**Palm-sized first-person-view quadcopter**

**Who and why**
- Beginners and club pilots who race by live video through living rooms and halls, and outdoors on calm days.
- They hit walls, furniture and people all the time. They want to pick it up and fly on, and to mend it themselves.

**Goals and targets**
- Fits in 110 × 110 mm, and is under 45 mm tall without its video aerial.
- At most 50 g ready to fly.
- Three minutes of brisk flying per charge, reckoned at 30 W mean.
- Full thrust at least twice the weight.
- Flown sideways into a wall, no blade touches it.
- Survives a 2 m fall on a hard floor.
- Camera angle set by hand, at least 15° to 40° upward.
- Live 5.8 GHz video at 25 mW, with 200 mW selectable.
- Can be found by ear when lost.
- Batteries change without tools.
- One small cross-head screwdriver opens it, and the electronics stay wired while it is open.

**Must fit**
- Cells that pilots already own: 250 mAh, 3.8 V, 43 × 6.2 × 10.6 mm, 6.6 g, with PH 2.0 plugs.
- Circuit boards on the 25.5 mm square hole pattern of this class.
- Common small motors: 1 mm shaft, three M1.4 screws on a 6.6 mm circle.
- The pilot's own 2.4 GHz radio.

**Environment**
- Dry rooms and dry, calm weather. No rain.

**Volume and cost**
- 40,000 a year.
- A cheap product. Cost matters in every piece.

**Our shop and suppliers**
- We assemble, solder and test in house. Within reach are board makers, plastic and rubber moulders, toolmakers, sheet-metal, turning and milling shops, die cutters, 3D printing bureaus, carbon-plate cutters, and dealers in motors, cells, cameras and small hardware.

The designer's answer:

## What 50 g and three minutes ask for

I aim at 44 g, a weight of 0.43 N, so each rotor carries 0.11 N in hover. Twice the weight is 0.86 N, or 0.22 N a rotor. Three minutes at 30 W takes 1.5 Wh. A 2 m fall brings 0.044 × 9.81 × 2 = 0.86 J into the plastic.

## Four rotors round a square board

| Choice | Taken | Alternative, and why it loses |
|---|---|---|
| Guarding | Ducts, 45 mm across the lip | Bare rotors measure 53 + 40 = 93 mm against 98 mm, but the blades hit the wall first |
| Rotor | 40 mm | 31 mm: ideal hover power rises by 40/31, or 29 % |
| Supply | Two cells in series, 7.6 V | One cell: 0.25 Ah × 3.8 V × 80 % = 0.76 Wh, gone in 1.5 min at 30 W |
| Cells | On edge, side by side | Laid flat they reach about 11 mm from the centreline instead of 6.8, well into the air under the front rotors, whose discs begin at 6.5 mm |

The motors stand on a 75 mm diagonal, 53 mm apart. The opposite ducts leave 30 mm between their lips. The 28.6 mm flight controller fits there, with its corners, and so its 25.5 mm hole pattern, pointing into the gaps between ducts. The cells hang below, the second board lies 4 mm above, and the canopy closes the top.

## Thrust against what the motors give

I buy 0802-size outrunners, 16,000 rpm/V. Torque per amp is 60/(2π × 16,000) = 0.60 mN·m, so 5 A in bursts gives 3.0 mN·m and 3 A steadily gives 1.8. Hover should take about 1.2 A.

At full throttle I estimate 34,000 rpm and 0.34 to 0.53 N a rotor. The upper figure loads the frame. Four motors at 5 A would draw 20 A, but the cells give 15 A in bursts (60C), so firmware must hold the throttle by the current shunt. At 3.75 A each, 0.53 N falls to 0.40 N.

The shaft runs in two bronze bushes, and a clip under the base takes the thrust. The propeller presses directly on the shaft; there is no gearing.

## A frame that bends and comes out of a straight mould

Ducts, struts, motor pads, posts and cell cradle are one PP moulding. If only two of a duct's four struts carried the thrust, each would see 0.265 N × 14 mm = 3.7 N·mm. On about 0.3 mm³, at the steep inner end, that is some 12 MPa, against roughly 30 MPa yield.

The blade tip clears the duct by about 1.3 mm. The lip stands 2.5 mm outside the tip, so a wall meets the lip.

The cradle's roof lies between its two hoops in plan, not over them, so the mould needs no slides.

## Keeping the cells in without a latch

The cells slide in from the rear to a stop under the front bridge. A 3 mm foam pad, squeezed to 2.2 mm in the mean, grips each with an estimated 4 to 9 N. The low figure holds a 6.6 g cell to 4/(0.0066 × 9.81) = 62 g. In a hard landing the cells meet the roof's two lips after 0.4 mm, and a bar over each end after 0.5 mm.

## A camera that tilts and stays put

The pod pivots on two screws, which also clamp it. PP creeps, so a curved spring washer under each head keeps up about 14 N. Friction at the pod's faces alone gives 2 × 0.3 × 14 N × 1.2 mm = 10 N·mm; the camera's weight asks for less than 0.2. Moulded stops end the travel at 10° and 45°.

## Pieces and how they are made

At 40,000 a year every plastic piece repays a mould.

| Piece | Material | Process | What it asks of the shape |
|---|---|---|---|
| Frame | PP | Injection moulding | Straight pull, 3° where the halves shut on each other |
| Propellers, two hands | PA6 | Injection moulding | Blades 0.7 to 0.9 mm thick, full until near their edges |
| Canopy | PP | Injection moulding | Vents shut off in the pull; two side pins for the pivots |
| Camera pod | PP | Injection moulding, three slides | Pulled along the lens |
| Camera strap | PP | Injection moulding | Flat |
| Grommets | Silicone | Compression moulding | Split along the axis, round a core pin |
| Foam pad, cell pad | Foam | Steel-rule die | Constant thickness |
| Two boards | FR4 | Etched, reflowed | Six layers for the drives, four for the radio |

Bought: motors, screws, washers, plugs and sockets, cells, buzzer, a 5.8 GHz whip aerial, and a camera with its own 25 mW transmitter. The second board adds the selectable 25 or 200 mW, which it can't send through the camera's whip; so it has the other one, plugged into its U.FL socket.

## Wires long enough to open it

- Five wires run to the camera, so the canopy can lie beside the frame while the camera stays connected. The assembly is laid out in this service state, with three motor plugs and both battery plugs pulled.
- Four wires lie in a loop under the transmitter board and let it lift 20 mm.
- The motor leads are twisted threes on 1.25 mm plugs.
- Both battery leads go down inside the left rail, so the harness drops through one window of the frame. A thin sense wire goes the same way, from the flight controller to the link between the battery sockets.
- The receiver's aerial lies round the rear right duct. Two cleats keep it there.
- The second board's video aerial stands up through the left vent in the canopy's tail. Fixed to the canopy, it would need a lead long enough to lie beside the frame; as it is, the canopy lifts off it, and about 15 mm of lead will do.

## Order of assembly

1. Press in the cell pad. Screw on the motors from below: the 3 mm screws pass the 1.3 mm pad and use all 1.7 mm of the motor's thread.
2. Push the grommets into the flight controller, and lower it over the posts.
3. Stick on the foam pad, add the transmitter board with its aerial plugged in, drive three screws into the posts, and lay the buzzer on the foam.
4. Press on the propellers, with each shaft's foot supported through the hole in its pad.
5. Slide in the cells.
6. Fit the camera and strap to the pod, and the pod to the canopy.
7. For flight, clip the buzzer under the canopy's roof, tuck the camera wires behind their prong, thread the video aerial through its vent, move the three screws to the canopy's bosses, and connect the plugs.

## Check against the brief

| Target | Verdict |
|---|---|
| 110 × 110 mm, under 45 mm | Met: 98 × 98 mm, about 40 mm with the camera at 45° |
| 50 g | To be tested: 44 g as modelled, which leaves 6 g for the grilles and band |
| Three minutes at 30 W | To be tested: 0.25 Ah × 7.6 V × 80 % = 1.52 Wh, just enough |
| Thrust twice the weight | To be tested: the low estimate under the 15 A limit is 0.34 × 0.75 = 0.26 N a rotor, and 1.02/0.49 = 2.1 at the full 50 g, before the grilles' loss and any lower current that the plugs impose |
| No blade touches a wall | Met at rest: the lip stands 22.5 − 20 = 2.5 mm outside the tip. Not shown in a hit, which bends the lip: its give at flying speed has to be worked out, and the duct stiffened if that nears 2.5 mm |
| 2 m fall | Missed tail first at the low grip: 62 g needs 2000/62 = 32 mm to stop in, and a duct has 17 mm from lip to motor; else to be tested |
| Camera 15° to 40° | Met: 10° to 45° |
| Video at 25 and 200 mW | 25 mW to be tested, through the camera's own whip; 200 mW to be tested, through the second board's whip, of which a quarter wave, 300/5.8/4 = 12.9 mm, stands over the canopy |
| Found by ear | To be tested |
| Cells without tools | Met without the band: they slide out by hand against 4 to 9 N each. With it, not shown until it is drawn |
| Pilots' cells, boards, motors | Met for the 25.5 mm holes, 1 mm shaft and three M1.4 on 6.6 mm; cells have 0.3 mm of play, to be tested with swollen ones |
| Pilot's own radio | Not shown: the 2.4 GHz receiver must be matched to the protocols of the pilots' radios |
| One screwdriver, wired while open | Met: all screws share one cross recess, and the camera's five wires reach the canopy beside the frame |
| Cheap | Not costed: every piece has to be priced before release |

**Open points, and trade-offs**
- Only friction holds the cells to the rear. A tail-first fall can exceed 62 g and shift them. A rubber band, hooked by hand across their rear ends, must hold them; its stretch, its way past the battery plugs, and hooks that leave a straight mould have to be worked out.
- The battery plugs carry 4 A in the mean, above their catalogue's 2 A. The cells have no protection chip; the processor watches their voltage. A 20 A fuse covers only a dead short. Their sum alone would hide a weak one, since 7 V can be 3.8 V and 3.2 V; so a sense wire from the link between the sockets shows the processor each cell, and firmware must bring the craft down when either falls to 3.2 V. The plugs' heat has to be measured, and the current held to what they bear. At 2 A that is only 2 × 7.6 = 15 W, so if they can't bear 4 A, the buyer must be asked for cells with a stronger plug.
- The ducts are open above, and below between their struts. The hubs stand 6.4 mm over the lip, and the blades' leading edges also rise past it, by about 0.5 mm even at the tips. Keeping fingers off the blades is missed. PP grilles too fine for a fingertip must cover each duct above and below; their shape round hubs, struts and motor leads has to be worked out, and their weight and lost thrust have to be measured.
- I estimate the centre of mass 1.6 mm ahead of the rotors' middle, so the front rotors work about 6 % above the mean.
- The canopy does not stand by itself when opened; it needs a prop or a hand.
- The pin numbers of the synthesiser and amplifier must be checked against their data sheets before boards are ordered.

The model below has neither the grilles nor the band yet. Both hold up its release, and so do the heat of the battery plugs and the firmware's limits on current and cell voltage, which are still to be written.

design.py (build123d, millimetres) builds the pieces and their assembly, and ends with product, the parts list, where each made piece names the folder of its shop programs. Its other words: bodies: what moves as one, the first standing still; joins: how the copies of a body hold; joints: a tree, each at 0 in the pose drawn; holds_by: the pair that keeps a setting, or hand, or load; flexible: thin and springy; stops: copies that meet at the end of a range; cables: drawn only; order: each copy with the way it comes from, and how far; show: about six seconds of the product at work; yearly: how many are made in a year; spec: the ratings, loads, sizes and flows of such a product; drives: what moves each axis; balances: it walks, flies, swims or balances. Part 1 of 2:

FILE: design.py
import functools
import math

from build123d import *


ON_BASE = (Align.CENTER, Align.CENTER, Align.MIN)
UNDER = (Align.CENTER, Align.CENTER, Align.MAX)
SIDES = (1, -1)
HEADING = 45  # frame, canopy and transmitter board have their own X forward
DRAFT = 1
SHUT_OFF = 3  # the lean of edges along which a mould's halves meet

# Ducts, struts and motor pads
MOTOR_R = 75 / 2
MOTOR_XY = MOTOR_R * math.cos(math.radians(HEADING))
DUCT_TOP, DUCT_H, DUCT_BORE, DUCT_WALL, DUCT_FLARE = 18, 5.4, 42, 0.8, 0.7
DUCT_BOTTOM = DUCT_TOP - DUCT_H
DUCT_LIP_R = DUCT_BORE / 2 + DUCT_WALL + DUCT_FLARE
PAD_TOP, PAD_T, PAD_D, PAD_HOLE, PAD_BLEND = 7.2, 1.3, 9.6, 3, 2.5
PAD_MID = PAD_TOP - PAD_T / 2
STRUT_ANGLES = (56, 148, 212, 304)  # from the outward line
STRUT_W, STRUT_FOOT_W, STRUT_EDGE = 2, 3.2, 0.4
STRUT_PATH = [(7, PAD_MID), (9.5, PAD_MID + 1.6), (19.6, DUCT_BOTTOM - 0.7), (21.4, DUCT_BOTTOM + 0.8)]  # radius, height
MOTOR_PCD, MOTOR_SCREW_D, MOTOR_SCREW_L, MOTOR_SCREW_HOLE = 6.6, 1.4, 3, 1.6  # three M1.4 on a 6.6 circle
MOTOR_SCREW_PITCH, MOTOR_HEAD_D, MOTOR_HEAD_H = 0.3, 2.5, 0.6

# Bridges and posts
STACK_PITCH = 25.5  # whoop board pattern
POST_R = STACK_PITCH / math.sqrt(2)
WEB_H, WEB_FROM, ARM_W, SPINE_W, WINDOW_R = 3, 16.6, 1.4, 2, 0.7
BRIDGE_FROM, BRIDGE_TO, BRIDGE_BOW, WEB_EDGE = 25.2, 27.4, 3, 0.4
MARK_D, MARK_DEPTH = 1.2, 0.1  # a round mark on each bridge
CLEAT, CLEAT_ANGLES, CLEAT_GAP = (0.8, 1, 1.4), (0, 24), 0.7  # under the right web: they pinch the aerial against the rear duct
SEAT_D, SEAT_Z, STEP_W, STEP_TO = 6, 16.8, 6.6, 24.2  # each web steps down to its grommet's seat
POST_D, POST_EDGE, PILOT_D, PILOT_MOUTH, PILOT_DEPTH = 2.4, 0.2, 1, 1.3, 5.8
TAPPER_D, TAPPER_L, TAPPER_HOLE = 1.2, 5, 1.5
TAPPER_PITCH, HEAD_D, HEAD_H, FLANGE_D, FLANGE_T = 0.5, 2.3, 1, 3.4, 0.3
TIP_D, TIP_L, RECESS_W, RECESS_T, RECESS_DEPTH = 0.2, 1, 1.4, 0.3, 0.5

# Cells and their cradle
CELL_L, CELL_T, CELL_W, CELL_R = 43, 6.2, 10.6, 1.2
CELL_X = BRIDGE_FROM - CELL_L / 2  # against the stop under the front bridge
CELL_PLUG = (4.5, 3.2, 4.8)  # JST PH 2.0
CRADLE_X, FLOOR_T, STRAP_T, HOOP_X, HOOP_W, CELL_PLAY = 3.3, 1.2, 0.8, 9, 2.8, 0.3  # a USB plug passes behind the rear hoop
# Firm self-adhesive foam on a ramp under the roof, squeezed by 27 % in the mean: it presses with 7 N and grips with 4 to 9 N a cell
GRIP_L, GRIP_W, GRIP_T, GRIP_GAP, GRIP_SLOPE = 12.4, 14.3, 3, 2.2, 3
ROOF_W, ROOF_T, LIP_T, LIP_GAP = 13.6, 0.9, 0.8, 0.4  # the foam is pushed in between the rails and two deep lips, which take the cells' drag
CELL_Y = (STRAP_T + CELL_PLAY + CELL_T) / 2
RAIL_T, RAIL_H = 1, 3.8
CRADLE_TOP = FLOOR_T + CELL_W
STOP_T, STOP_W, STOP_Z = 1.4, 10, 7.5
BUMPER_GAP, LEAD_WAY_Y = 0.5, 2.4  # in a hard landing the cells meet a bar at each end, 1 mm before the USB socket; the leads pass to the left of the rear one

# Board stack
FC_SIZE, FC_T, FC_EAR_D, FC_Z = 28.6, 1, 5.8, 18.3
FC_TOP = FC_Z + FC_T
GROMMET_D, GROMMET_WAIST, VTX_Z = 4.4, 3.4, 23.3
GROMMET_BORE, GROMMET_SQUEEZE = 2.2, 0.4  # as moulded: tight on its post, and taller than its room
VTX_T, VTX_HOLE, VTX_TAB, VTX_HALF, VTX_FRONT = 0.8, 2.7, 5.6, 13.6, 3.8
VTX_TOP = VTX_Z + VTX_T
POST_TOP = VTX_TOP  # the screws, and the canopy's bosses, seat on the posts and cannot crush the grommets
FOAM_PLAN, FOAM_T, FOAM_R, FOAM_DENT = [(15, 2.6), (11.8, 5.4), (5.9, 5.4)], 1, 0.8, 0.3
BUZZER_D, BUZZER_L, BUZZER_AT, BUZZER_PIN_D, BUZZER_PIN_L, BUZZER_PITCH = 9, 5.5, (10.6, 2.2), 0.6, 1.8, 4
BUZZER_EDGE, BUZZER_HOLE, BUZZER_POTTING_D, BUZZER_RECESS = 0.4, 1.6, 7.4, 0.4

# Parts on the flight controller
MCU_W, MCU_H, MCU_X = 7, 1.5, 9.4  # LQFP-48, under the foam pad
MCU_PINS, MCU_PITCH, MCU_LEAD = 48, 0.5, (1, 0.2, 0.3)
USB_AT = (-12, -0.8)  # forward and to the left
BATTERY_PADS_AT, BATTERY_PAD_PITCH, BATTERY_HOLE = (-12.4, -2.3), 3, 1.6
CAMERA_PADS_AT, LINK_PADS_AT, BUZZER_PADS_AT, AERIAL_PAD_AT = (1.8, 13), (12.9, 1), (-1, -7), (-1, -13)
BUZZER_PAD_PITCH, CAMERA_PAD_PITCH, WIRE_HOLE = 1.6, 1.1, 0.5

# Parts on the transmitter board
SH_AT = {5: (0.2, 10.7), 3: (0.2, -11)}  # JST SH sockets, by their number of ways
SH_PITCH, SH_DEPTH, SH_H, SH_WALL, SH_AHEAD, SH_SLOT = 1, 4.2, 2.9, 0.5, 0.45, 0.3
UFL_AT, SYNTH_AT, AMPLIFIER_AT, BUTTON_AT = (-13.7, 0), (-0.7, -0.6), (-8.5, 0), (-6.6, -8.8)
UFL_BASE, UFL_D, UFL_BORE, UFL_PIN_D, UFL_H = (2.6, 2.6, 0.35), 2, 1.6, 0.5, 1.25
UFL_PLUG_D, UFL_PLUG_TOP = 3, 2.4  # it stays under the buzzer's rear finger in flight
AMPLIFIER, LABEL_D, LABEL_T = (4, 4, 0.9), 6, 0.1
BUTTON, BUTTON_KEY = (4.2, 2.8, 1.4), (1.7, 0.8, 0.9)
LAMP_ROWS, LAMP_PITCH = [(-5.9, 4.2), (-8.2, 3.8)], 1.05
LINK_AT, PAD_PITCH = (1.8, -3.2), 1.3  # pads for the wires from the flight controller

# Plugs and sockets
PICO_PITCH, PICO_PIN_D, PICO_PIN_L = 1.25, 0.5, 1.3  # Molex PicoBlade
PICO_SOCKET, PICO_NOSE, PICO_FLANGE, PICO_PLAY = (5.5, 3.2, 4.2), (4.2, 2.2, 3.2), (5, 2.6, 1), 0.05
PICO_EDGE, PICO_ALONG, PICO_OFFSET, PICO_LANCE = 12.1, 4, 0.45, (0.7, 0.8, 2)
PH_PITCH, PH_MOUTH, PH_TAIL = 2, (5.8, 6.2, 4.4), (7, 4.6, 2.8)  # JST PH 2.0, in line
PH_EDGE, PH_SLOT, PH_PIN, PH_KEY = 0.3, (2.6, 0.8), 0.5, (1, 0.6)
PLUS_Y = -PH_PITCH / 2  # of a socket's plus pin, with its keyway upward
LOOSE_PLUGS = [(-27.8, -15.7, 230), (29, -53.8, -40), (46.4, -25.6, -80)]  # x, y, heading
LOOSE_SOCKETS = [(-40.2, -25.4, 182, 0), (-27.9, -39, 250, -90)]  # x, y, heading, roll

# Wires, and the points that they pass as they lie
MOTOR_WIRE_D, BATTERY_WIRE_D, THIN_WIRE_D, LINK_WIRE_D, BUZZER_WIRE_D, AERIAL_D = 0.75, 1.6, 0.9, 0.6, 1.1, 0.8
RED, BLACK, BLUE, YELLOW, GREEN = "#e8303a", "#18181a", "#5673cf", "#ecd030", "#1fb99a"
TWIST_PITCH, TWIST_POINTS = 9, 6  # points to a turn
LEAD_EXIT = [(6, 1.2), (3.2, 1.9)]  # radius and height at the motor's base
MOTOR_LEADS = [  # colour; where it leaves the motor, from the outward line; from the plug on
    (RED, 86, [(-3.6, 15.2, 8.8), (-2.4, 20.4, 5.4), (-3.8, 25.8, 4.4), (-6, 29.8, 3.6), (-8.2, 33.2, 4.2), (-8.6, 36.4, 6.4)]),
    (BLACK, 180, [(-24, -9.8, 2.2), (-21.4, -3.2, 3), (-23, 1, 5), (-26.8, 1.6, 7.2)]),
    (RED, 180, [(23.6, -50, 1.6), (18.4, -47, 2), (12.2, -41.6, 3), (8, -33.4, 2.8), (5.8, -29, 4.2), (1.8, -28.6, 6.6)]),
    (BLACK, 180, [(45.4, -21.4, 1.4), (44.4, -17.4, 1.6), (40.2, -11.4, 2.4), (34, -9, 2), (28.2, -6.4, 3.2), (27.8, -2.2, 6.4)]),
]
BATTERY_LEADS = [  # forward and to the left; both go down inside the left rail, so that the harness drops through one window with its board
    (BLACK, [(-13, 5, 15.8), (-15.2, 3.8, 13.9), (-19.4, 3.4, 12.9), (-24.2, 2.4, 10.8), (-29, 1.6, 6.8), (-33.9, 0.3, 3.4), (-40.6, -3.1, 1.8)]),
    (RED, [(-11.2, 8.4, 17), (-13.4, 6.6, 16.5), (-15.8, 5.4, 14.4), (-19.4, 5.1, 12.5), (-23.2, 4, 9.8), (-25.8, 2.2, 6.2), (-29.4, 2.8, 3), (-38.6, 7.2, 1.6)]),
]
SERIES_LINK = [(-33.2, -24.6, 3.2), (-27, -23.2, 5), (-23.4, -25.4, 5.6), (-22.2, -29.6, 5.2), (-24.4, -34.4, 4.4)]
# It shows the processor each cell, and lies over the black lead on its way to the link's middle. Forward and to the left
SENSE_PAD_AT = (-12.4, -6.6)
SENSE_WIRE = [(-14.2, 3.8, 16.4), (-16, 3.1, 14.8), (-17.6, 2.95, 14.45), (-20, 2.6, 13.9), (-24.8, 1.2, 12.2), (-29.6, 0.2, 8.4)]
CAMERA_LEADS = [  # colour; from the flight controller on; y, z of its pad on the camera
    (YELLOW, [(3.7, 13.6, 21.8), (10, 16.2, 24), (17, 24, 24.6), (23.6, 32.4, 22.6)], (4.4, -0.8)),
    (RED, [(3.2, 15.6, 21.2), (7.6, 19, 22), (13.2, 23.4, 22.2), (20.2, 28, 20.8), (27, 34.2, 17.2), (32, 35.6, 12.6)], (-5.6, -0.8)),
    (BLACK, [(5.4, 15.8, 21), (9.4, 19.4, 22.6), (12, 24, 23.4), (16.8, 27.4, 21.8), (24.6, 33, 17.6), (30.4, 35.2, 12.8)], (-4.4, -1.5)),
    (BLUE, [(6.4, 15.2, 21), (10.4, 18.2, 22.6), (14.7, 24.2, 23.2), (20, 29.2, 22.2), (25.8, 34, 19.4)], (3.2, -0.8)),
    (GREEN, [(7.2, 14.2, 21.4), (11, 15.6, 23), (16.8, 20, 23.6), (22.8, 25.8, 23.6), (26.6, 33.6, 22.6)], (5.6, -0.8)),
]
# The buzzer's leads are long enough for its fingers under the canopy's roof; the slack lies between the boards. Forward and to the left
BUZZER_LEADS = [
    (BLACK, 1, [(5.2, 4.3, 24.4), (3.6, 5.2, 22.2), (1.2, 7.6, 21.2), (-3, 8.8, 21.2), (-7.6, 6.2, 21.2), (-9.6, 0.8, 21.2), (-8.4, -4.4, 21.2), (-4.6, -7.2, 20.8)]),
    (RED, -1, [(5.4, 0.4, 24.4), (3.8, 1.2, 22.1), (1.6, 3.8, 21.2), (-0.8, 6.6, 21.2), (-4, 7, 21.2), (-7, 4.4, 21.2), (-8.2, 0.2, 21.2), (-7, -3.8, 21.2), (-4, -5.7, 20.8)]),
]
# The wires to the transmitter board lie in a loop under it, so that it can be soldered and lifted 20 mm clear of the posts
LOOP_AT, LOOP_R, LOOP_PITCH, LOOP_Z = (-4.5, -6.6), 4.6, 0.7, 22.1
# A quarter wave at 2.4 GHz, open at its end: out of the board's underside, and round the outside of the rear right duct
AERIAL = [(40, 15.2), (32, 14.5), (24, 14.4), (12, 14.4), (0, 14.4), (-12, 14.4), (-26, 14.4)]  # angle, height
# The transmitter board's whip: from its plug round the rear boss, and up where the left vent in the canopy's tail comes; from the board's top
VIDEO_AERIAL_D = 1.1
VIDEO_AERIAL = [(-13.7, 1.5, 1.5), (-15.4, 3.8, 1.6), (-18.4, 4.2, 1.8), (-21.6, 3.7, 2.4), (-24.2, 2.5, 4.4), (-24.8, 2.4, 7.6), (-24.8, 2.4, 18.7)]

# Motor, from the underside of its base
SHAFT_D, SHAFT_FROM, SHAFT_TO = 1, -0.8, 12.6
BASE_H, BASE_D, EAR_D, TUBE_D, TUBE_H = 1.7, 5, 2.6, 2.8, 5.6
BUSH_D, BUSH_L, BUSH_PLAY, BUSH_TOP = 2, 1.5, 0.03, 5.9
STATOR_D, STATOR_H, STATOR_Z, SLOTS, POLES = 8, 2, 3.2, 9, 12
YOKE_D, TOOTH_W, SHOE_T, SLOT_GAP = 3.8, 0.7, 0.35, 0.6
COIL_FROM, COIL_TO, COIL_T = 2.1, 3.5, 0.4
AIR_GAP, MAGNET_T, MAGNET_H, POLE_GAP = 0.15, 0.6, 2.8, 0.3
BELL_D, RING_Z, CAP_Z, CAP_TOP, CAP_HUB_D, CAP_HUB_TOP = 10.5, 2.5, 6, 7.1, 2.6, 7.6
CAP_EDGE, CAP_VENTS, CAP_VENT_D = 0.3, 5, 2.4
RING_BORE = STATOR_D + 2 * (AIR_GAP + MAGNET_T)
CLIP_D, CLIP_T, CLIP_Z, GROOVE_D = 2.2, 0.25, -0.35, 0.7
ROTOR_RPM, MOTOR_KV = 34000, 16000  # with its propeller at full throttle and 5 A, on two full cells; hover takes 15000 rpm and 1.2 A
STEADY_AMPS, BURST_AMPS = 3, 5  # in its propeller's wash; full throttle is for a few seconds at a time
TORQUE_PER_AMP = 60 / (2 * math.pi * MOTOR_KV)
THRUST = 0.53  # N a rotor, at full throttle

# Propeller, from the underside of its hub
PROP_D, BLADES, BLADE_ANGLES = 40, 4, (41, 0, 47, 60)  # front left, rear left, rear right, front right
HUB_D, HUB_H, DOME_R, DOME_Z, HUB_WALL = 9.8, 9.6, 5.1, 4.75, 0.8
PROP_BOSS_D, PROP_BORE, PROP_BORE_DEPTH, PROP_LEAD_IN = 3, 1.1, 5.6, 0.3
CRUSH_D, CRUSH_RIB_D, CRUSH_RIBS = 0.9, 0.4, 3  # ribs in the bore, crushed by the 1 mm shaft
HUB_WEB_T, HUB_WEB_ANGLE = 0.6, -20  # behind each trailing edge, against the blade's pull of 15 N
BLADE_EDGE, BLADE_CAMBER = 0.25, 0.05  # the section stays full until near its edges, so that nylon fills it
BLADE_SECTION = [(0, 0), (0.06, 0.58), (0.15, 0.9), (0.35, 1), (0.65, 1), (0.88, 0.97), (0.96, 0.7), (1, 0)]  # share of the chord from the trailing edge, and of the thickness
BLADE_ROWS = [  # radius; trailing edge y, z; leading edge y, z; thickness
    (2.7, -2.3, 0.4, 3.7, 5.9, 0.9),
    (5.6, -2.2, 0.5, 4.7, 5.9, 0.85),
    (8.5, -2.1, 0.7, 5.1, 5.7, 0.8),
    (11.4, -2.0, 0.9, 5.1, 5.3, 0.75),
    (14.3, -1.9, 1.2, 4.7, 4.8, 0.75),
    (17.2, -1.8, 1.4, 4.0, 4.2, 0.7),
    (20.1, -1.7, 1.5, 2.8, 3.6, 0.7),
]
ARROW_R, ARROW_W, ARROW_FROM, ARROW_SWEEP, ARROW_RISE = 3.4, 0.6, 55, 60, 0.2

# Canopy, from the plane of its rim
CANOPY_WALL, CANOPY_H, SKIRT_DRAFT, SKIRT_R = 0.8, 14, 4, 21.6
CANOPY_PLAN = [(13, 11.4), (9.6, 11.4), (5.6, 20), (-5.8, 29.4), (-9, 29.4), (-25, 6), (-30.8, 2.8)]
PLAN_R, WING_TIP_R = 2.5, 0.8
CANOPY_ROWS = [  # x; crown z; shoulder y, z; foot of the flank y, z; wing z at WING_MID and at WING_END
    (-32, 5.0, 2.0, 3.8, 4.2, 1.4, 1.2, 1.0),
    (-26, 5.4, 2.9, 4.4, 5.2, 2.0, 1.4, 1.0),
    (-20, 7.6, 3.9, 6.3, 6.4, 3.0, 1.6, 0.8),
    (-14, 10.6, 5.3, 8.9, 8.4, 3.8, 2.0, 1.0),
    (-8, 12.6, 6.8, 10.4, 10.8, 4.4, 2.8, 1.0),
    (-2, 13.0, 8.3, 10.8, 12.6, 5.2, 3.8, 0.6),
    (4, 12.2, 9.9, 10.0, 13.0, 5.0, 2.6, -1.0),
    (10, 8.8, 10.4, 7.0, 12.2, 1.6, 0.0, -2.6),
    (16, 2.4, 10.4, 1.0, 12.0, -3.6, -4.4, -5.4),
]
ROOF = [(0.84, 0.5), (0.56, 0.36)]  # rib and groove, as shares of the roof's half width and rise
WING_MID, WING_END, FLANK_BULGE, WING_BLEND = 19, 30, 0.3, 2
WING_PANEL, PANEL_RISE = [(3.4, 17), (1.8, 20.4), (-3.6, 24.6), (-4.8, 15.4), (0, 14)], 0.3
BOSS_D, BOSS_BORE, BOSS_FOOT, BOSS_FLOOR = 5.4, 3.9, 0.5, 1
PIVOT_X, PIVOT_Z, PIVOT_PAD_D, CHEEK_Y, CHEEK_T = 11.4, 1.8, 3.4, 9.8, 1.1
PIVOT_SCREW_D, PIVOT_HEAD_D, PIVOT_HEAD_H, PIVOT_PILOT_D, PIVOT_HOLE = 1.4, 2.7, 1.15, 1.1, 1.6
PIVOT_SCREW_L, PIVOT_TIP_D, PIVOT_TIP_L = 4.5, 0.9, 0.3  # a flat end, which stays clear of the camera's pin headers
# A curved washer keeps each pivot tight as the plastic creeps: 14 N, which is 1200 MPa in it and 4 MPa on the thread's flanks
WASHER_D, WASHER_BORE, WASHER_T, WASHER_FREE, WASHER_GAP = 3.2, 1.5, 0.15, 0.3, 0.2
# Under the roof: a rib at each side that stops the pod at its steepest, a prong beside the left one that holds the loop of the camera's
# wires, and two fingers that hold the buzzer in flight, with its pins up and 2.4 mm of air under it
STOP_RIB_X, STOP_RIB_Y, STOP_RIB_T, STOP_RIB_Z = (-3.4, 2.6), 8, 0.8, 4.4
PRONG, PRONG_AT = (1.2, 0.8), (-4, 5.7)
FINGER_X, FINGER_W, FINGER_T, FINGER_Z, FINGER_TIGHT, FINGER_BARB, FINGER_LEDGE = -9, 4.4, 0.8, 2.9, 0.1, 0.25, 0.6
POD_OPENING = [(16, CHEEK_Y + 0.1), (2, CHEEK_Y + 0.1), (-0.2, 7.4), (-2.8, 5.2), (-7.4, 2.6), (-5.8, 0.4)]
FLANK_VENTS = [  # a corner, a point of the arc to the next corner, and so on
    [(6.8, 11.8), (6.3, 11.2), (5.4, 10.8), (3.2, 12), (-0.4, 12.7), (3.4, 13.2)],
    [(0.6, 9.8), (-0.3, 9.1), (-1.4, 8.8), (-3, 10.1), (-5.4, 10.6), (-4.4, 11.3), (-3, 11.7), (-1.3, 11)],
    [(-4.6, 8), (-5.4, 7.5), (-6.6, 7.3), (-8, 8.5), (-10, 9.4), (-9.4, 9.9), (-8.6, 10.1), (-6.5, 9.2)],
    [(-9.8, 6.8), (-10.3, 6.4), (-11, 6.2), (-12, 7), (-13.4, 7.4), (-12.9, 7.9), (-12.2, 8.1), (-10.9, 7.6)],
    [(-22.6, 3.4), (-23.1, 2.5), (-24, 1.8), (-26, 1.6), (-28, 2), (-25.4, 3)],
]
ROOF_VENT = [(-9.6, 0.5), (-11.4, 2.6), (-14.8, 2.2), (-13.4, 0.5)]
VENT_R, POD_VENT_R = 0.25, 0.5
CANOPY_AT, CANOPY_TURN = (36.3, 35, 18.95), (-88, 43, 139)

# Camera pod, from the pivot, with the lens along X
POD_WALL, POD_BACK, POD_FACE, POD_EDGE, LENS_Z = 0.9, -4, 10.6, 0.5, 2.6
POD_ROWS = [  # x; underside z; half width below; shoulder y, z; crown z
    (POD_BACK, -3.6, 9.6, 8.5, 10.6, 12.7),
    (1.8, -3.5, 9.5, 8.3, 10.3, 12.4),
    (6.2, -3.4, 8.2, 7.2, 9.1, 11.2),
    (POD_FACE - POD_EDGE, -3.3, 6.4, 5.8, 7.4, 9.3),
]
POD_WAIST_Z, POD_SHOULDER_R = 5, 1.4
POD_BROW, BROW_RISE = [(8.6, 5.4), (7.8, 6.9), (3, 8.8), (1.4, 7.8), (4.4, 5.4)], 0.2  # x, z on each flank
POD_VENTS = [[(-2.8, 2.6), (1.6, 2.6), (2.2, 4.4), (-1, 6.8), (-2.8, 6.4)], [(3.8, 2.8), (5, 2.8), (5.2, 5), (3.8, 5.8)]]
WHIP_SLOT_W, WHIP_SLOT_TO = 2.4, 1
BLOCK_Y, RIB_Y, RIB_T, RIB_Z = 6.8, 5, 0.8, (-1.2, 4.2)  # blocks and ribs that seat the camera
STRAP_SCREW_Y, STRAP_PILOT_DEPTH = 8.2, 4.6
HEEL_CUT = [(POD_BACK, -1), (0.2, -3.8), (POD_BACK, -3.8)]  # the walls' rear corners swing clear of the wires on the flight controller
BACK_T, BACK_W, BACK_H, BACK_TAB_W, BACK_TAB_H, BACK_R = 1, 19.2, 5, 7, 2.4, 0.8
BUMP_D, BUMP_H = 3, 0.25  # on the strap, which bows by so much and holds the camera on its ribs
LENS_D, LENS_PLAY, LENS_FROM, LENS_TO, GLASS_D, GLASS_T, BARREL_D, HOLDER_W, LENS_EDGE = 9.6, 0.2, 8.6, 12.4, 7.4, 1, 7, 8.4, 0.3
CAMERA_W, CAMERA_H, CAMERA_BOARD_T, SENSOR_X, SENDER_X, SENDER_BOTTOM, SENDER_TOP = 13.2, 11.6, 0.8, 1, -2.4, -2.1, 9.6
CAMERA_R, HEADER_W, HOLDER_L = 1, 1.2, 4.4
WHIP_D, WHIP_L, WHIP_TIP_D, WHIP_TIP_L = 1.8, 20, 0.9, 13  # RG178, bared for a quarter wave at 5.8 GHz
WHIP_COLLAR_D, WHIP_COLLAR_L = 2.1, 1.4
CAMERA_KEY_AT, CAMERA_SWITCH, CAMERA_KEY = (5, 7.4), (1.1, 2.4, 3.6), (1.5, 0.8, 1.6)
TILT, TILT_MIN, TILT_MAX = 20, 10, 45
EAR_T, EAR_H, EAR_Y, EAR_Z = 1.4, 2, 10.8, 1.2  # at the pod's back: they meet the cheeks when it is lowest


def lean(height, angle=DRAFT):
    return height * math.tan(math.radians(angle))


def both_sides(half):
    """The whole of an outline that is symmetric about X."""
    return [*half, *((x, -y) for x, y in reversed(half))]


def flipped(points, side):
    return [(x, side * y) for x, y in points][::side]


def drafted(points, height, angle, inset=0):
    """A prism on an anticlockwise outline, with flat sides that lean in by the angle."""
    corners = [Vector(p) for p in points]
    inward = [Vector(0, 0, 1).cross(b - a).normalized() for a, b in zip(corners, corners[1:] + corners[:1])]
    mitres = [(a + b) / (1 + a.dot(b)) for a, b in zip(inward[-1:] + inward, inward)]
    rims = [Wire.make_polygon([p + m * (inset + lean(z, angle)) + (0, 0, z) for p, m in zip(corners, mitres)]) for z in (0, height)]
    return Solid.make_loft(rims, ruled=True)


def duct_places():
    """Each with its X pointing outward."""
    return PolarLocations(MOTOR_R, 4, HEADING)


def duct_curve(out):
    """Three points up the flared wall, so far out from the bore."""
    r = DUCT_BORE / 2 + out
    return [(r, DUCT_BOTTOM), (r + 0.3 * DUCT_FLARE, DUCT_BOTTOM + DUCT_H / 2), (r + DUCT_FLARE, DUCT_TOP)]


def round_rear_duct(angle, z):
    """On the outside of the rear right duct, with its X pointing away from the wall."""
    return Location((-MOTOR_XY, -MOTOR_XY, z), angle) * Pos(duct_curve(DUCT_WALL)[1][0], 0)


@functools.cache
def duct_room():
    """All that lies inside the middle of a duct's wall."""
    with BuildPart() as room:
        with BuildSketch(Plane.XZ):
            with BuildLine():
                wall = duct_curve(DUCT_WALL / 2)
                ThreePointArc(*wall)
                Polyline(wall[-1], (wall[-1][0], POST_TOP), (0, POST_TOP), (0, 0), (wall[0][0], 0), wall[0])
            make_face()
        revolve(axis=Axis.Z)
    return room.part


@functools.cache
def duct():
    """One duct with its four struts and its motor pad."""
    with BuildPart() as strut:
        for r, z in STRUT_PATH:
            with BuildSketch(Plane.YZ.offset(r)) as section:
                with Locations((0, z)):
                    Rectangle(STRUT_FOOT_W if r > DUCT_BORE / 2 else STRUT_W, PAD_T)
                chamfer(section.vertices(), STRUT_EDGE)
        loft(ruled=True)
    with BuildPart() as unit:
        with BuildSketch(Plane.XZ):
            with BuildLine():
                inner, outer = duct_curve(0), duct_curve(DUCT_WALL)
                ThreePointArc(*inner)
                ThreePointArc(*outer)
                Line(inner[0], outer[0])
                Line(inner[-1], outer[-1])
            make_face()
        revolve(axis=Axis.Z)
        with BuildSketch(Plane.XY.offset(PAD_TOP - PAD_T)) as pad:
            Circle(PAD_D / 2)
            for angle in STRUT_ANGLES:
                Rectangle(STRUT_PATH[0][0], STRUT_W, rotation=angle, align=(Align.MIN, Align.CENTER))
            fillet([v for v in pad.vertices() if abs(math.hypot(v.X, v.Y) - PAD_D / 2) < 0.01 and abs(v.Y) > 0.1], PAD_BLEND / 2)
            Circle(PAD_HOLE / 2, mode=Mode.SUBTRACT)
            with PolarLocations(MOTOR_PCD / 2, 3):
                Circle(MOTOR_SCREW_HOLE / 2, mode=Mode.SUBTRACT)
        extrude(amount=PAD_T)
        for angle in STRUT_ANGLES:
            add(strut.part, rotation=(0, 0, angle))
    return unit.part


@functools.cache
def web_blank():
    """Bridge, spine, arms and seat between two ducts, at the full height of the lip."""
    reach = MOTOR_XY - DUCT_BORE / 2
    with BuildSketch() as windows:
        with Locations((WEB_FROM + ARM_W, 0)):
            Rectangle(BRIDGE_FROM - WEB_FROM - ARM_W, 4 * reach, align=(Align.MIN, Align.CENTER))
        Rectangle(2 * MOTOR_R, SPINE_W, mode=Mode.SUBTRACT)
        with Locations((POST_R, 0)):
            Circle(SEAT_D / 2, mode=Mode.SUBTRACT)
        with duct_places():
            Circle(DUCT_LIP_R + 0.1, mode=Mode.SUBTRACT)
        fillet(windows.vertices(), WINDOW_R)
    with BuildPart() as web:
        with BuildSketch(Plane.XY.offset(DUCT_TOP)):
            with BuildLine():
                bow = [(BRIDGE_TO + BRIDGE_BOW, reach - 0.7), (BRIDGE_TO, 0), (BRIDGE_TO + BRIDGE_BOW, 0.7 - reach)]
                ThreePointArc(*bow)
                Polyline(bow[0], (bow[0][0], 2 * reach), (WEB_FROM, 2 * reach), (WEB_FROM, -2 * reach), (bow[0][0], -2 * reach), bow[-1])
            make_face()
            with Locations((POST_R, 0)):
                Circle(SEAT_D / 2)
            add(windows.sketch, mode=Mode.SUBTRACT)
        extrude(amount=-WEB_H)
    return web.part


@functools.cache
def web():
    """With its rounded bridge, the mark on it, and the step down to the grommet's seat."""
    with BuildPart() as unit:
        add(web_blank())
        fillet(unit.edges().group_by(Axis.Z)[-1].filter_by(GeomType.CIRCLE).sort_by(Axis.X)[-1], WEB_EDGE)
        with Locations((STEP_TO, 0, SEAT_Z)):
            Box(2 * SEAT_D, STEP_W, WEB_H, align=(Align.MAX, Align.CENTER, Align.MIN), mode=Mode.SUBTRACT)
        with Locations(((BRIDGE_FROM + BRIDGE_TO - WEB_EDGE) / 2, 0, DUCT_TOP)):
            Hole(MARK_D / 2, MARK_DEPTH)
    return unit.part


def web_tab(x, thickness, y_from, y_to, bottom):
    """A wall that hangs from a web's underside."""
    with BuildPart() as tab:
        with BuildSketch(Plane.XY.offset(DUCT_TOP - WEB_H)), Locations((x, y_from)):
            Rectangle(thickness, y_to - y_from, align=(Align.MIN, Align.MIN))
        extrude(amount=bottom + WEB_H - DUCT_TOP, taper=DRAFT / 2)
        fillet(tab.edges().filter_by(Axis.Y).group_by(Axis.Z)[0], WEB_EDGE)
    return tab.part


def cradle_half_width(z):
    """The cradle opens upward."""
    return CELL_T + CELL_PLAY + STRAP_T / 2 + lean(z - CRADLE_TOP / 2, DRAFT / 2)


def rails(bottom, top):
    """Both rails of the cradle, between two heights; their ends run into the ducts."""
    low, high = cradle_half_width(bottom), cradle_half_width(top)
    with BuildPart() as pair:
        with BuildSketch(Plane.YZ):
            Polygon((low, bottom), (low + RAIL_T, bottom), (high + RAIL_T, top), (high, top), align=None)
        extrude(amount=WEB_FROM + ARM_W / 2, both=True)
        mirror(about=Plane.XZ)
    return pair.part


def hoop_places():
    return Locations(*((CRADLE_X + side * HOOP_X, 0) for side in SIDES))


def hoop_block(out, floor, top):
    """The space of one hoop, so far out from the cells."""
    with BuildPart() as block:
        for z in (floor, top):
            with BuildSketch(Plane.XY.offset(z)):
                Rectangle(HOOP_W + 2 * lean(z, SHUT_OFF), 2 * (cradle_half_width(z) + out))
        loft()
    return block.part


def hoop_room(top):
    """The two pockets of a hoop, with the wall between them."""
    with BuildPart() as room:
        add(hoop_block(0, FLOOR_T, top))
        with BuildSketch(Plane.YZ):
            Trapezoid(STRAP_T + 2 * lean(CRADLE_TOP / 2, DRAFT / 2), CRADLE_TOP, 90 - DRAFT / 2, align=(Align.CENTER, Align.MIN))
        extrude(amount=HOOP_W, both=True, mode=Mode.SUBTRACT)
    return room.part


def roof_block(length, bottom, top):
    """From rail to rail, between two heights over the ramp that carries the foam."""
    fall = lean(length / 2, GRIP_SLOPE)
    with BuildPart() as block:
        with BuildSketch(Plane.XZ), Locations((CRADLE_X, CRADLE_TOP + GRIP_GAP)):
            Polygon((-length / 2, bottom + fall), (length / 2, bottom - fall), (length / 2, top - fall), (-length / 2, top + fall), align=None)
        extrude(amount=cradle_half_width(CRADLE_TOP) + RAIL_T / 2, both=True)
    return block.part


@functools.cache
def make_frame():
    with BuildPart() as roof:
        add(roof_block(ROOF_W, -GRIP_T, ROOF_T))
        add(roof_block(ROOF_W - 2 * LIP_T, -GRIP_T, 0), mode=Mode.SUBTRACT)
        split(bisect_by=Plane.XY.offset(CRADLE_TOP + LIP_GAP))
    with BuildPart() as frame:
        with PolarLocations(0, 4):
            add(web())
        add(rails(CRADLE_TOP, CRADLE_TOP + RAIL_H))
        # Bars over both ends of the cells
        rail = cradle_half_width(CRADLE_TOP) + RAIL_T
        add(web_tab(WEB_FROM, ARM_W, -rail, rail, CRADLE_TOP + BUMPER_GAP))
        add(web_tab(-WEB_FROM - ARM_W, ARM_W, -rail, LEAD_WAY_Y, CRADLE_TOP + BUMPER_GAP))
        with duct_places():
            add(duct_room(), mode=Mode.SUBTRACT)
            add(duct())
        # Cradle: the roof lies between the hoops, so that it moulds in a straight pull
        with hoop_places():
            add(hoop_block(RAIL_T, 0, CRADLE_TOP) - hoop_room(CRADLE_TOP))
        add(roof.part)
        add(web_tab(BRIDGE_FROM, STOP_T, -STOP_W / 2, STOP_W / 2, STOP_Z))
        with Locations(*(round_rear_duct(angle, DUCT_TOP - WEB_H) for angle in CLEAT_ANGLES)), Locations((CLEAT_GAP, 0)):
            Box(*CLEAT, align=(Align.MIN, Align.CENTER, Align.MAX))
        # Posts, cored for thread-forming screws
        height = POST_TOP - POST_EDGE - SEAT_Z
        with PolarLocations(POST_R, 4):
            with Locations((0, 0, SEAT_Z)):
                Cone(POST_D / 2 + lean(height, DRAFT / 2), POST_D / 2, height, align=ON_BASE)
            with Locations((0, 0, POST_TOP)):
                Cone(POST_D / 2, POST_D / 2 - POST_EDGE, POST_EDGE, align=UNDER)
                CounterSinkHole(PILOT_D / 2, PILOT_MOUTH / 2, PILOT_DEPTH)
    return frame.part


def camber_line(row, past=0.0):
    """Points of a blade's middle line, from the trailing to the leading edge."""
    x, y0, z0, y1, z1, _ = row
    more = past / (y1 - y0)
    shares = [-more, *(t for t, _ in BLADE_SECTION[1:-1]), 1 + more]
    return [Vector(x, y0 + (y1 - y0) * t, z0 + (z1 - z0) * t + 4 * BLADE_CAMBER * (y1 - y0) * t * (1 - t)) for t in shares]


def blade_section(row):
    """An aerofoil: full behind its nose, and running out to the trailing edge."""
    _, y0, z0, y1, z1, thickness = row
    upright = math.hypot(1, (z1 - z0) / (y1 - y0))
    half = [Vector(0, 0, (BLADE_EDGE + (thickness * upright - BLADE_EDGE) * f) / 2) for _, f in BLADE_SECTION]
    shares = [t for t, _ in BLADE_SECTION]
    upper, lower = (Edge.make_spline([p + h * side for p, h in zip(camber_line(row), half)], parameters=shares) for side in SIDES)
    return Face(Wire([upper, Edge.make_line(upper @ 1, lower @ 1), lower, Edge.make_line(lower @ 0, upper @ 0)]))


def hub_form(inset):
    """The domed hub, or the room inside it."""
    r = HUB_D / 2 - inset
    with BuildPart() as hub:
        with Locations((0, 0, DOME_Z)):
            Sphere(DOME_R - inset)
            Cylinder(DOME_R, DOME_Z, align=UNDER)
        Cone(r, r - lean(HUB_H, DRAFT / 2), HUB_H - inset, align=ON_BASE, mode=Mode.INTERSECT)
    return hub.part


@functools.cache
def make_propeller_ccw():
    with BuildPart() as blade:
        loft([blade_section(row) for row in BLADE_ROWS])
        Cylinder(PROP_D / 2, HUB_H, align=ON_BASE, mode=Mode.INTERSECT)
    with BuildPart() as arrows:
        with BuildSketch(Plane.XY.offset(DOME_Z)):
            for start in (ARROW_FROM, ARROW_FROM + 180):
                SlotArc(CenterArc((0, 0), ARROW_R, start, ARROW_SWEEP, mode=Mode.PRIVATE), ARROW_W)
            with PolarLocations(ARROW_R, 2, ARROW_FROM + ARROW_SWEEP):
                RegularPolygon(1.4 * ARROW_W, 3, rotation=90)
        extrude(amount=HUB_H)
        add(Pos(0, 0, ARROW_RISE) * hub_form(0), mode=Mode.INTERSECT)
    with BuildPart() as webs:
        for z in (0, HUB_H):
            with BuildSketch(Plane.XY.offset(z)):
                Rectangle(HUB_D, HUB_WEB_T + 2 * lean(z), rotation=HUB_WEB_ANGLE)
        loft()
        add(webs.part, rotation=(0, 0, 90))
        add(hub_form(HUB_WALL / 2), mode=Mode.INTERSECT)
    with BuildPart() as propeller:
        add(hub_form(0))
        with PolarLocations(0, BLADES):
            add(blade.part)
        add(arrows.part)
        add(hub_form(HUB_WALL), mode=Mode.SUBTRACT)
        # Boss for the shaft, with a lead-in
        height = HUB_H - HUB_WALL / 2
        Cone(PROP_BOSS_D / 2 - lean(height), PROP_BOSS_D / 2, height, align=ON_BASE)
        add(webs.part)
        with BuildSketch():
            Circle(PROP_BORE / 2)
            with PolarLocations((CRUSH_D + CRUSH_RIB_D) / 2, CRUSH_RIBS):
                Circle(CRUSH_RIB_D / 2, mode=Mode.SUBTRACT)
        extrude(amount=PROP_BORE_DEPTH, mode=Mode.SUBTRACT)
        Cone(PROP_BORE / 2 + PROP_LEAD_IN, CRUSH_RIB_D, 2 * PROP_LEAD_IN, align=ON_BASE, mode=Mode.SUBTRACT)
    return propeller.part


@functools.cache
def make_propeller_cw():
    with BuildPart() as propeller:
        add(mirror(make_propeller_ccw(), Plane.XZ, mode=Mode.PRIVATE))
    return propeller.part


def canopy_section(index, inset):
    """Roof, flanks and wings at one row, so far in from the skin."""
    x, crown, ys, zs, yf, zf, z_mid, z_end = CANOPY_ROWS[index]
    before, after = CANOPY_ROWS[max(index - 1, 0)], CANOPY_ROWS[min(index + 1, len(CANOPY_ROWS) - 1)]
    drop = inset * math.hypot(1, (after[1] - before[1]) / (after[0] - before[0]))
    shoulder, foot = Vector(x, ys - 0.7 * inset, zs - drop), Vector(x, yf - 0.7 * inset, zf - drop)
    roof = [Vector(x, shoulder.Y * wide, shoulder.Z + (crown - zs) * high) for wide, high in ROOF]
    along = (foot - shoulder).normalized()
    flank = (shoulder + foot) / 2 + Vector(0, -along.Z, along.Y) * FLANK_BULGE
    mid, end, low = Vector(x, WING_MID, z_mid - drop), Vector(x, WING_END, z_end - drop), Vector(x, WING_END, -CANOPY_H)
    other = lambda points: [Vector(p.X, -p.Y, p.Z) for p in reversed(points)]
    left = [[roof[1], roof[0], shoulder], [shoulder, flank, foot], [foot, mid, end], [end, low]]
    curves = [[*other(roof[1:]), Vector(x, 0, crown - drop), roof[1]], *left, [low, *other([low])], *map(other, reversed(left))]
    section = Face(Wire([Edge.make_spline(c) if len(c) > 2 else Edge.make_line(*c) for c in curves]))
    return section.fillet_2d(WING_BLEND + inset, [section.vertices().sort_by_distance(p)[0] for p in (foot, *other([foot]))])


def canopy_plan(z, inset):
    """The skirt's outline at one height, scalloped for the rear ducts."""
    with BuildSketch(Plane.XY.offset(z)) as plan:
        Polygon(*both_sides(CANOPY_PLAN), align=None)
        with Locations(*((-MOTOR_XY, side * MOTOR_XY) for side in SIDES)):
            Circle(SKIRT_R, mode=Mode.SUBTRACT)
        fillet([v for v in plan.vertices() if v.X < PIVOT_X and abs(v.Y) < MOTOR_XY], PLAN_R)
        if z or inset:
            offset(amount=-inset - lean(z, SKIRT_DRAFT), kind=Kind.INTERSECTION)
        across = plan.vertices().sort_by(Axis.Y)
        fillet([across[0], across[-1]], WING_TIP_R)
    return plan.sketch


@functools.cache
def canopy_form(inset):
    """The closed canopy, or the room inside it."""
    with BuildPart() as form:
        loft([canopy_plan(z, inset) for z in (0, CANOPY_H)], ruled=True)
        loft([canopy_section(k, inset) for k in range(len(CANOPY_ROWS))], mode=Mode.INTERSECT)
    return form.part


def boss_places():
    """Over the left, rear and right posts."""
    return PolarLocations(POST_R, 3, 90, 180, endpoint=True)


def pod_plane(tilt, x):
    """Across the pod, so far ahead of its pivot, as it lies in the canopy at that tilt."""
    return Plane(Pos(PIVOT_X, 0, PIVOT_Z) * Rot(0, -tilt, 0) * Plane.YZ.offset(x).location)


def stop_ribs():
    """At the canopy's full height."""
    with BuildPart() as ribs:
        with BuildSketch(Plane.XY.offset(STOP_RIB_Z)), Locations((STOP_RIB_X[0], 0)), GridLocations(0, 2 * STOP_RIB_Y, 1, 2):
            Rectangle(STOP_RIB_X[1] - STOP_RIB_X[0], STOP_RIB_T, align=(Align.MIN, Align.CENTER))
        extrude(amount=CANOPY_H, taper=-SHUT_OFF)
    return ribs.part


def buzzer_fingers():
    """Each with a lead-in, a barb under the buzzer's edge and a ledge over it."""
    bore, ledge_z, tip_z = BUZZER_D / 2 - FINGER_TIGHT, FINGER_Z + BUZZER_L, FINGER_Z - FINGER_T
    back = bore + FINGER_T
    with BuildPart() as fingers:
        with BuildSketch(Plane.XZ):
            Polygon((bore, tip_z), (back, tip_z), (back + lean(CANOPY_H), CANOPY_H), (bore - FINGER_LEDGE - lean(BUZZER_L), CANOPY_H), (bore - FINGER_LEDGE, ledge_z),
                    (bore - lean(BUZZER_L, DRAFT / 2), ledge_z), (bore, FINGER_Z + BUZZER_EDGE), (bore - FINGER_BARB, FINGER_Z), align=None)
        revolve(axis=Axis.Z)
        with BuildSketch():
            Rectangle(FINGER_W, 2 * BUZZER_D)
        extrude(amount=CANOPY_H, taper=-DRAFT, mode=Mode.INTERSECT)
    return fingers.part


@functools.cache
def canopy_room():
    """The hollow, less the screw bosses, the solid cheeks and what hangs from the roof."""
    with BuildPart() as room:
        add(canopy_form(CANOPY_WALL))
        with boss_places(), Locations((0, 0, -BOSS_FOOT)):
            Cone(BOSS_D / 2, BOSS_D / 2 + lean(CANOPY_H), CANOPY_H, align=ON_BASE, mode=Mode.SUBTRACT)
        split(bisect_by=pod_plane(TILT_MIN, POD_BACK + EAR_T), keep=Keep.BOTTOM)
        add(stop_ribs(), mode=Mode.SUBTRACT)
        with BuildSketch(Plane.XY.offset(STOP_RIB_Z)), Locations(PRONG_AT):
            Rectangle(*PRONG)
        extrude(amount=CANOPY_H, taper=-DRAFT / 2, mode=Mode.SUBTRACT)
        with Locations((FINGER_X, 0)):
            add(buzzer_fingers(), mode=Mode.SUBTRACT)
    return room.part


def pivot_seat(length):
    """The flat round a pivot hole, run out to the rim; from the cheek's inside outward."""
    with BuildPart() as seats:
        with BuildSketch(*(Plane.XZ.offset(y) for y in (CHEEK_Y, -CHEEK_Y - length))), Locations((PIVOT_X, PIVOT_Z)):
            Circle(PIVOT_PAD_D / 2)
            Rectangle(PIVOT_PAD_D, PIVOT_Z, align=(Align.CENTER, Align.MAX))
        extrude(amount=length)
    return seats.part


@functools.cache
def canopy_outside():
    """The closed canopy with its wing panels, its vents, the pod's opening, the screw wells and the pivot seats."""
    with BuildPart() as panels:
        with BuildSketch(Plane.XY.offset(2 * PANEL_RISE)) as outline:
            for side in SIDES:
                Polygon(*flipped(WING_PANEL, side), align=None)
            fillet(outline.vertices(), POD_VENT_R)
        extrude(amount=CANOPY_H, dir=(0, 0, 1))
        add(Pos(0, 0, PANEL_RISE) * canopy_form(0), mode=Mode.INTERSECT)
    with BuildPart() as canopy:
        add(canopy_form(0))
        add(panels.part)
        add(drafted(both_sides(POD_OPENING), CANOPY_H, -DRAFT), mode=Mode.SUBTRACT)
        with BuildSketch() as vents:
            Polygon(*both_sides(ROOF_VENT), align=None)
            for side in SIDES:
                for vent in FLANK_VENTS:
                    points = [(x, side * y) for x, y in [*vent, vent[0]]]
                    with BuildLine():
                        for k in range(0, len(vent), 2):
                            ThreePointArc(*points[k:k + 3])
                    make_face()
            fillet(vents.vertices(), VENT_R)
        extrude(amount=CANOPY_H, dir=(0, 0, 1), mode=Mode.SUBTRACT)
        add(split(stop_ribs(), pod_plane(TILT_MAX, POD_BACK), Keep.BOTTOM, mode=Mode.PRIVATE) & canopy_form(CANOPY_WALL / 2))
        add(pivot_seat(WING_MID), mode=Mode.SUBTRACT)
        add(pivot_seat(CHEEK_T))
        with boss_places():
            Cone(BOSS_D / 2, BOSS_D / 2 + lean(BOSS_FOOT), BOSS_FOOT, align=UNDER)
            with Locations((0, 0, BOSS_FLOOR - BOSS_FOOT)):
                Cone(BOSS_BORE / 2, BOSS_BORE / 2 + lean(CANOPY_H), CANOPY_H, align=ON_BASE, mode=Mode.SUBTRACT)
                Cylinder(TAPPER_HOLE / 2, BOSS_FLOOR, align=UNDER, mode=Mode.SUBTRACT)
    return canopy.part


@functools.cache
def make_canopy():
    with BuildPart() as canopy:
        add(canopy_outside())
        add(canopy_room(), mode=Mode.SUBTRACT)
        with Locations((PIVOT_X, 0, PIVOT_Z)):
            Cylinder(PIVOT_HOLE / 2, 2 * WING_MID, rotation=(90, 0, 0), mode=Mode.SUBTRACT)
    return canopy.part


def pod_section(row, inset):
    x, bottom, half, ys, zs, crown = row
    left = [Vector(x, half - inset, bottom - inset), Vector(x, half - inset, POD_WAIST_Z), Vector(x, ys - inset, zs - inset)]
    right = [Vector(x, -p.Y, p.Z) for p in left]
    roof = Edge.make_spline([left[-1], Vector(x, 0, crown - inset), right[-1]])
    section = Face(Wire([roof, *Wire.make_polygon([*right[::-1], *left], close=False).edges()]))
    return section.fillet_2d(POD_SHOULDER_R - inset, section.vertices().sort_by(Axis.Z)[-2:])


@functools.cache
def pod_form(inset):
    """The closed pod with its bevelled face, or its hollow."""
    with BuildPart() as form:
        loft([pod_section(row, inset) for row in POD_ROWS[:2]])
        loft([pod_section(row, inset) for row in POD_ROWS[1:]])
        if inset:
            split(bisect_by=Plane.YZ.offset(POD_FACE - inset), keep=Keep.BOTTOM)
        else:
            _, bottom, *outline = POD_ROWS[-1]
            loft([pod_section(POD_ROWS[-1], 0), pod_section((POD_FACE, bottom + 2 * POD_EDGE, *outline), POD_EDGE)])
    return form.part


@functools.cache
def pod_room():
    """The hollow, open below and behind, less the screw blocks and ribs; with the slot for the whip."""
    depth = POD_FACE - POD_BACK
    with BuildPart() as room:
        add(pod_form(POD_WALL))
        with BuildSketch(Plane.YZ.offset(POD_BACK)):
            with Locations((0, (RIB_Z[0] + RIB_Z[1]) / 2)), GridLocations(2 * BLOCK_Y + BACK_H, 0, 2, 1):
                Rectangle(BACK_H, RIB_Z[1] - RIB_Z[0] + 2 * RIB_T)
        extrude(amount=depth, taper=-DRAFT / 2, mode=Mode.SUBTRACT)
        with BuildSketch(Plane.YZ.offset(SENSOR_X + CAMERA_BOARD_T)):
            with Locations(*((0, z) for z in RIB_Z)), GridLocations(2 * RIB_Y + BACK_H, 0, 2, 1):
                Rectangle(BACK_H, RIB_T)
        extrude(amount=depth, taper=-DRAFT / 2, mode=Mode.SUBTRACT)
        with BuildSketch(Plane.XY.offset(SENDER_TOP)):
            with Locations((POD_BACK, 0)):
                Trapezoid(WHIP_SLOT_W + 0.4, WHIP_SLOT_TO - POD_BACK, 90 - 2 * DRAFT, rotation=-90, align=(Align.CENTER, Align.MIN))
        extrude(amount=BACK_H)
        with BuildSketch(Plane.XZ):
            Polygon(*HEEL_CUT, align=None)
        extrude(amount=CHEEK_Y, both=True)
    return room.part

@functools.cache
def pod_vents():
    with BuildPart() as vents:
        with BuildSketch(Plane.XY.offset(SENDER_TOP - 1)) as outline:
            for side in SIDES:
                for vent in POD_VENTS:
                    Polygon(*flipped(vent, side), align=None)
            fillet(outline.vertices(), POD_VENT_R)
        extrude(amount=BACK_H, dir=(0, 0, 1))
    return vents.part


@functools.cache
def pod_outside():
    """The closed pod with its brows, the pads that the cheeks clamp, and its ears."""
    with BuildPart() as brow:
        with BuildSketch(Plane.XZ) as outline:
            Polygon(*POD_BROW, align=None)
            fillet(outline.vertices(), POD_VENT_R)
        extrude(amount=CHEEK_Y, dir=(0, 1, 0))
        add(Pos(0, BROW_RISE) * pod_form(0), mode=Mode.INTERSECT)
        mirror(about=Plane.XZ)
    with BuildPart() as pod:
        add([pod_form(0), brow.part])
        with BuildSketch(Plane.XZ):
            Circle(PIVOT_PAD_D / 2)
            Rectangle(-POD_BACK, PIVOT_PAD_D, align=(Align.MAX, Align.CENTER))
        extrude(amount=CHEEK_Y, both=True)
        with Locations((POD_BACK, 0, EAR_Z)):
            Box(EAR_T, 2 * EAR_Y, EAR_H, align=(Align.MIN, Align.CENTER, Align.MIN))
    return pod.part


def pivot_places(y):
    """On the pivot's axis at both sides, each with its Z pointing outward."""
    return [Location((0, side * y, 0), (-90 * side, 0, 0)) for side in SIDES]


def strap_places(x):
    """At the strap's screws, each with its Z pointing back."""
    return [Location((x, side * STRAP_SCREW_Y, LENS_Z), (0, -90, 0)) for side in SIDES]


@functools.cache
def make_camera_pod():
    with BuildPart() as pod:
        add(pod_outside())
        add([pod_room(), pod_vents()], mode=Mode.SUBTRACT)
        with Locations(Location((POD_FACE, 0, LENS_Z), (0, 90, 0))):
            Hole((LENS_D + LENS_PLAY) / 2, POD_WALL)
        with Locations(*pivot_places(CHEEK_Y)):
            Hole(PIVOT_PILOT_D / 2, CHEEK_Y - RIB_Y)
        with Locations(*strap_places(POD_BACK)):
            Hole(PILOT_D / 2, STRAP_PILOT_DEPTH)
    return pod.part


def make_camera_strap():
    with BuildPart() as strap:
        with BuildSketch(Plane.YZ.offset(POD_BACK)) as outline:
            with Locations((0, LENS_Z)):
                Rectangle(BACK_W, BACK_H)
                Rectangle(BACK_TAB_W, BACK_H / 2 + BACK_TAB_H, align=(Align.CENTER, Align.MIN))
                fillet(outline.vertices(), BACK_R)
                with GridLocations(2 * STRAP_SCREW_Y, 0, 2, 1):
                    Circle(TAPPER_HOLE / 2, mode=Mode.SUBTRACT)
        extrude(amount=-BACK_T)
        with Locations(Location((POD_BACK, 0, LENS_Z), (0, 90, 0))):
            Cone(BUMP_D / 2, BUMP_D / 2 - BUMP_H, BUMP_H, align=ON_BASE)
        with Locations(Location((POD_BACK - BACK_T, 0, LENS_Z), (0, -90, 0))):
            Hole(BUMP_D / 2, MARK_DEPTH)
    return strap.part


def make_grommet():
    """From its seat; the waist carries the flight controller."""
    height = VTX_Z - SEAT_Z + GROMMET_SQUEEZE
    with BuildPart() as grommet:
        Cylinder(GROMMET_D / 2, height, align=ON_BASE)
        fillet(grommet.edges().filter_by(GeomType.CIRCLE), 0.3)
        with BuildSketch(Plane.XY.offset(FC_Z - SEAT_Z)):
            Circle(GROMMET_D)
            Circle(GROMMET_WAIST / 2, mode=Mode.SUBTRACT)
        extrude(amount=FC_T, mode=Mode.SUBTRACT)
        Cylinder(GROMMET_BORE / 2, height, align=ON_BASE, mode=Mode.SUBTRACT)
    return grommet.part


def make_foam_pad():
    with BuildPart() as pad:
        with BuildSketch() as outline:
            Polygon(*both_sides(FOAM_PLAN), align=None)
            fillet(outline.vertices(), FOAM_R)
        extrude(amount=FOAM_T, dir=(0, 0, 1))
    return pad.part


def make_cell_pad():
    with BuildPart() as pad:
        with BuildSketch():
            RectangleRounded(GRIP_L, GRIP_W, FOAM_R)
        extrude(amount=GRIP_T)
    return pad.part


def stack_places():
    return GridLocations(STACK_PITCH, STACK_PITCH, 2, 2)


def motor_socket_places():
    """Under the flight controller's edges, for the rear right, front right, rear left and front left motor: x, y and the turn of the row of pins."""
    return [(PICO_ALONG, -PICO_EDGE, 0), (PICO_EDGE, -PICO_ALONG, 90), (-PICO_EDGE, PICO_ALONG, 270), (-PICO_ALONG, PICO_EDGE, 180)]


def flight_controller_outline():
    with BuildSketch() as outline:
        Rectangle(FC_SIZE, FC_SIZE)
        with stack_places():
            Circle(FC_EAR_D / 2)
        fillet([v for v in outline.vertices() if abs(max(abs(v.X), abs(v.Y)) - FC_SIZE / 2) < 0.01], 1)
        with stack_places():
            Circle(GROMMET_WAIST / 2, mode=Mode.SUBTRACT)
    return outline.sketch


def make_flight_controller():
    with BuildPart() as board:
        extrude(flight_controller_outline(), FC_T)
        with Locations(*(Location((x, y, 0), turn) for x, y, turn in motor_socket_places())), GridLocations(PICO_PITCH, 0, 3, 1):
            Cylinder(PICO_PIN_D / 2, FC_T, align=ON_BASE, mode=Mode.SUBTRACT)
    return board.part


def transmitter_outline():
    with BuildSketch() as outline:
        Rectangle(2 * VTX_HALF, 2 * VTX_HALF, rotation=HEADING)
        with Locations((VTX_FRONT, 0)):
            Rectangle(2 * POST_R, 4 * POST_R, align=(Align.MIN, Align.CENTER), mode=Mode.SUBTRACT)
        with PolarLocations(POST_R - 0.7, 3, 90, 180, endpoint=True):
            RectangleRounded(VTX_TAB, VTX_TAB, 2, rotation=HEADING)
        with boss_places():
            Circle(VTX_HOLE / 2, mode=Mode.SUBTRACT)
    return outline.sketch


def make_transmitter_board():
    with BuildPart() as board:
        extrude(transmitter_outline(), VTX_T)
    return board.part


# Bought parts


def cross_recess(top):
    """Phillips 00, as the solid that it takes out of a head."""
    with BuildPart() as recess:
        with PolarLocations(0, 2, 0, 180), Locations((0, 0, top)):
            Box(RECESS_W, RECESS_T, RECESS_DEPTH, align=UNDER)
        with Locations((0, 0, top)):
            Cone(RECESS_T, RECESS_W / 2, RECESS_DEPTH, align=UNDER, mode=Mode.INTERSECT)
    return recess.part


def make_motor_screw():
    with BuildPart() as screw:
        Cylinder(MOTOR_HEAD_D / 2, MOTOR_HEAD_H, align=ON_BASE)
        fillet(screw.edges().sort_by(Axis.Z)[-1], MOTOR_HEAD_H / 2)
        Cylinder(MOTOR_SCREW_D / 2, MOTOR_SCREW_L, align=UNDER)
        add(cross_recess(MOTOR_HEAD_H), mode=Mode.SUBTRACT)
    return screw.part


def tapping_screw(d, length, head_d, head_h, tip_d, tip_l):
    with BuildPart() as screw:
        Cylinder(head_d / 2, head_h, align=ON_BASE)
        fillet(screw.edges().sort_by(Axis.Z)[-1], head_h / 2)
        Cylinder(d / 2, length - tip_l, align=UNDER)
        with Locations((0, 0, -length)):
            Cone(tip_d / 2, d / 2, tip_l, align=ON_BASE)
        add(cross_recess(head_h), mode=Mode.SUBTRACT)
    return screw.part


def make_pod_screw():
    return tapping_screw(TAPPER_D, TAPPER_L, HEAD_D, HEAD_H, TIP_D, TIP_L)


def make_pivot_screw():
    return tapping_screw(PIVOT_SCREW_D, PIVOT_SCREW_L, PIVOT_HEAD_D, PIVOT_HEAD_H, PIVOT_TIP_D, PIVOT_TIP_L)


def make_pivot_washer():
    rise = WASHER_FREE - WASHER_T
    radius = (WASHER_D**2 / 4 + rise**2) / (2 * rise)
    with BuildPart() as washer:
        with BuildSketch(Plane.XZ), Locations((0, rise - radius)):
            Circle(radius + WASHER_T)
            Circle(radius, mode=Mode.SUBTRACT)
        extrude(amount=WASHER_D, both=True)
        add(ring(WASHER_D, WASHER_BORE, -WASHER_T, 2 * WASHER_FREE), mode=Mode.INTERSECT)
    return washer.part


def make_stack_screw():
    with BuildPart() as screw:
        add(make_pod_screw())
        Cylinder(FLANGE_D / 2, FLANGE_T, align=ON_BASE)
    return screw.part


def ring(outer, bore, bottom, top):
    with BuildPart() as tube:
        with BuildSketch(Plane.XY.offset(bottom)):
            Circle(outer / 2)
            Circle(bore / 2, mode=Mode.SUBTRACT)
        extrude(amount=top - bottom)
    return tube.part


def make_motor_base():
    with BuildPart() as base:
        with BuildSketch():
            Circle(BASE_D / 2)
            with PolarLocations(MOTOR_PCD / 4, 3):
                SlotCenterToCenter(MOTOR_PCD / 2, EAR_D)
            with PolarLocations(MOTOR_PCD / 2, 3):
                Circle(MOTOR_SCREW_D / 2, mode=Mode.SUBTRACT)
        extrude(amount=BASE_H)
        Cylinder(TUBE_D / 2, TUBE_H, align=ON_BASE)
        Cylinder(BUSH_D / 2, TUBE_H, align=ON_BASE, mode=Mode.SUBTRACT)
    return base.part


def make_motor_bush():
    return ring(BUSH_D, SHAFT_D + BUSH_PLAY, 0, BUSH_L)
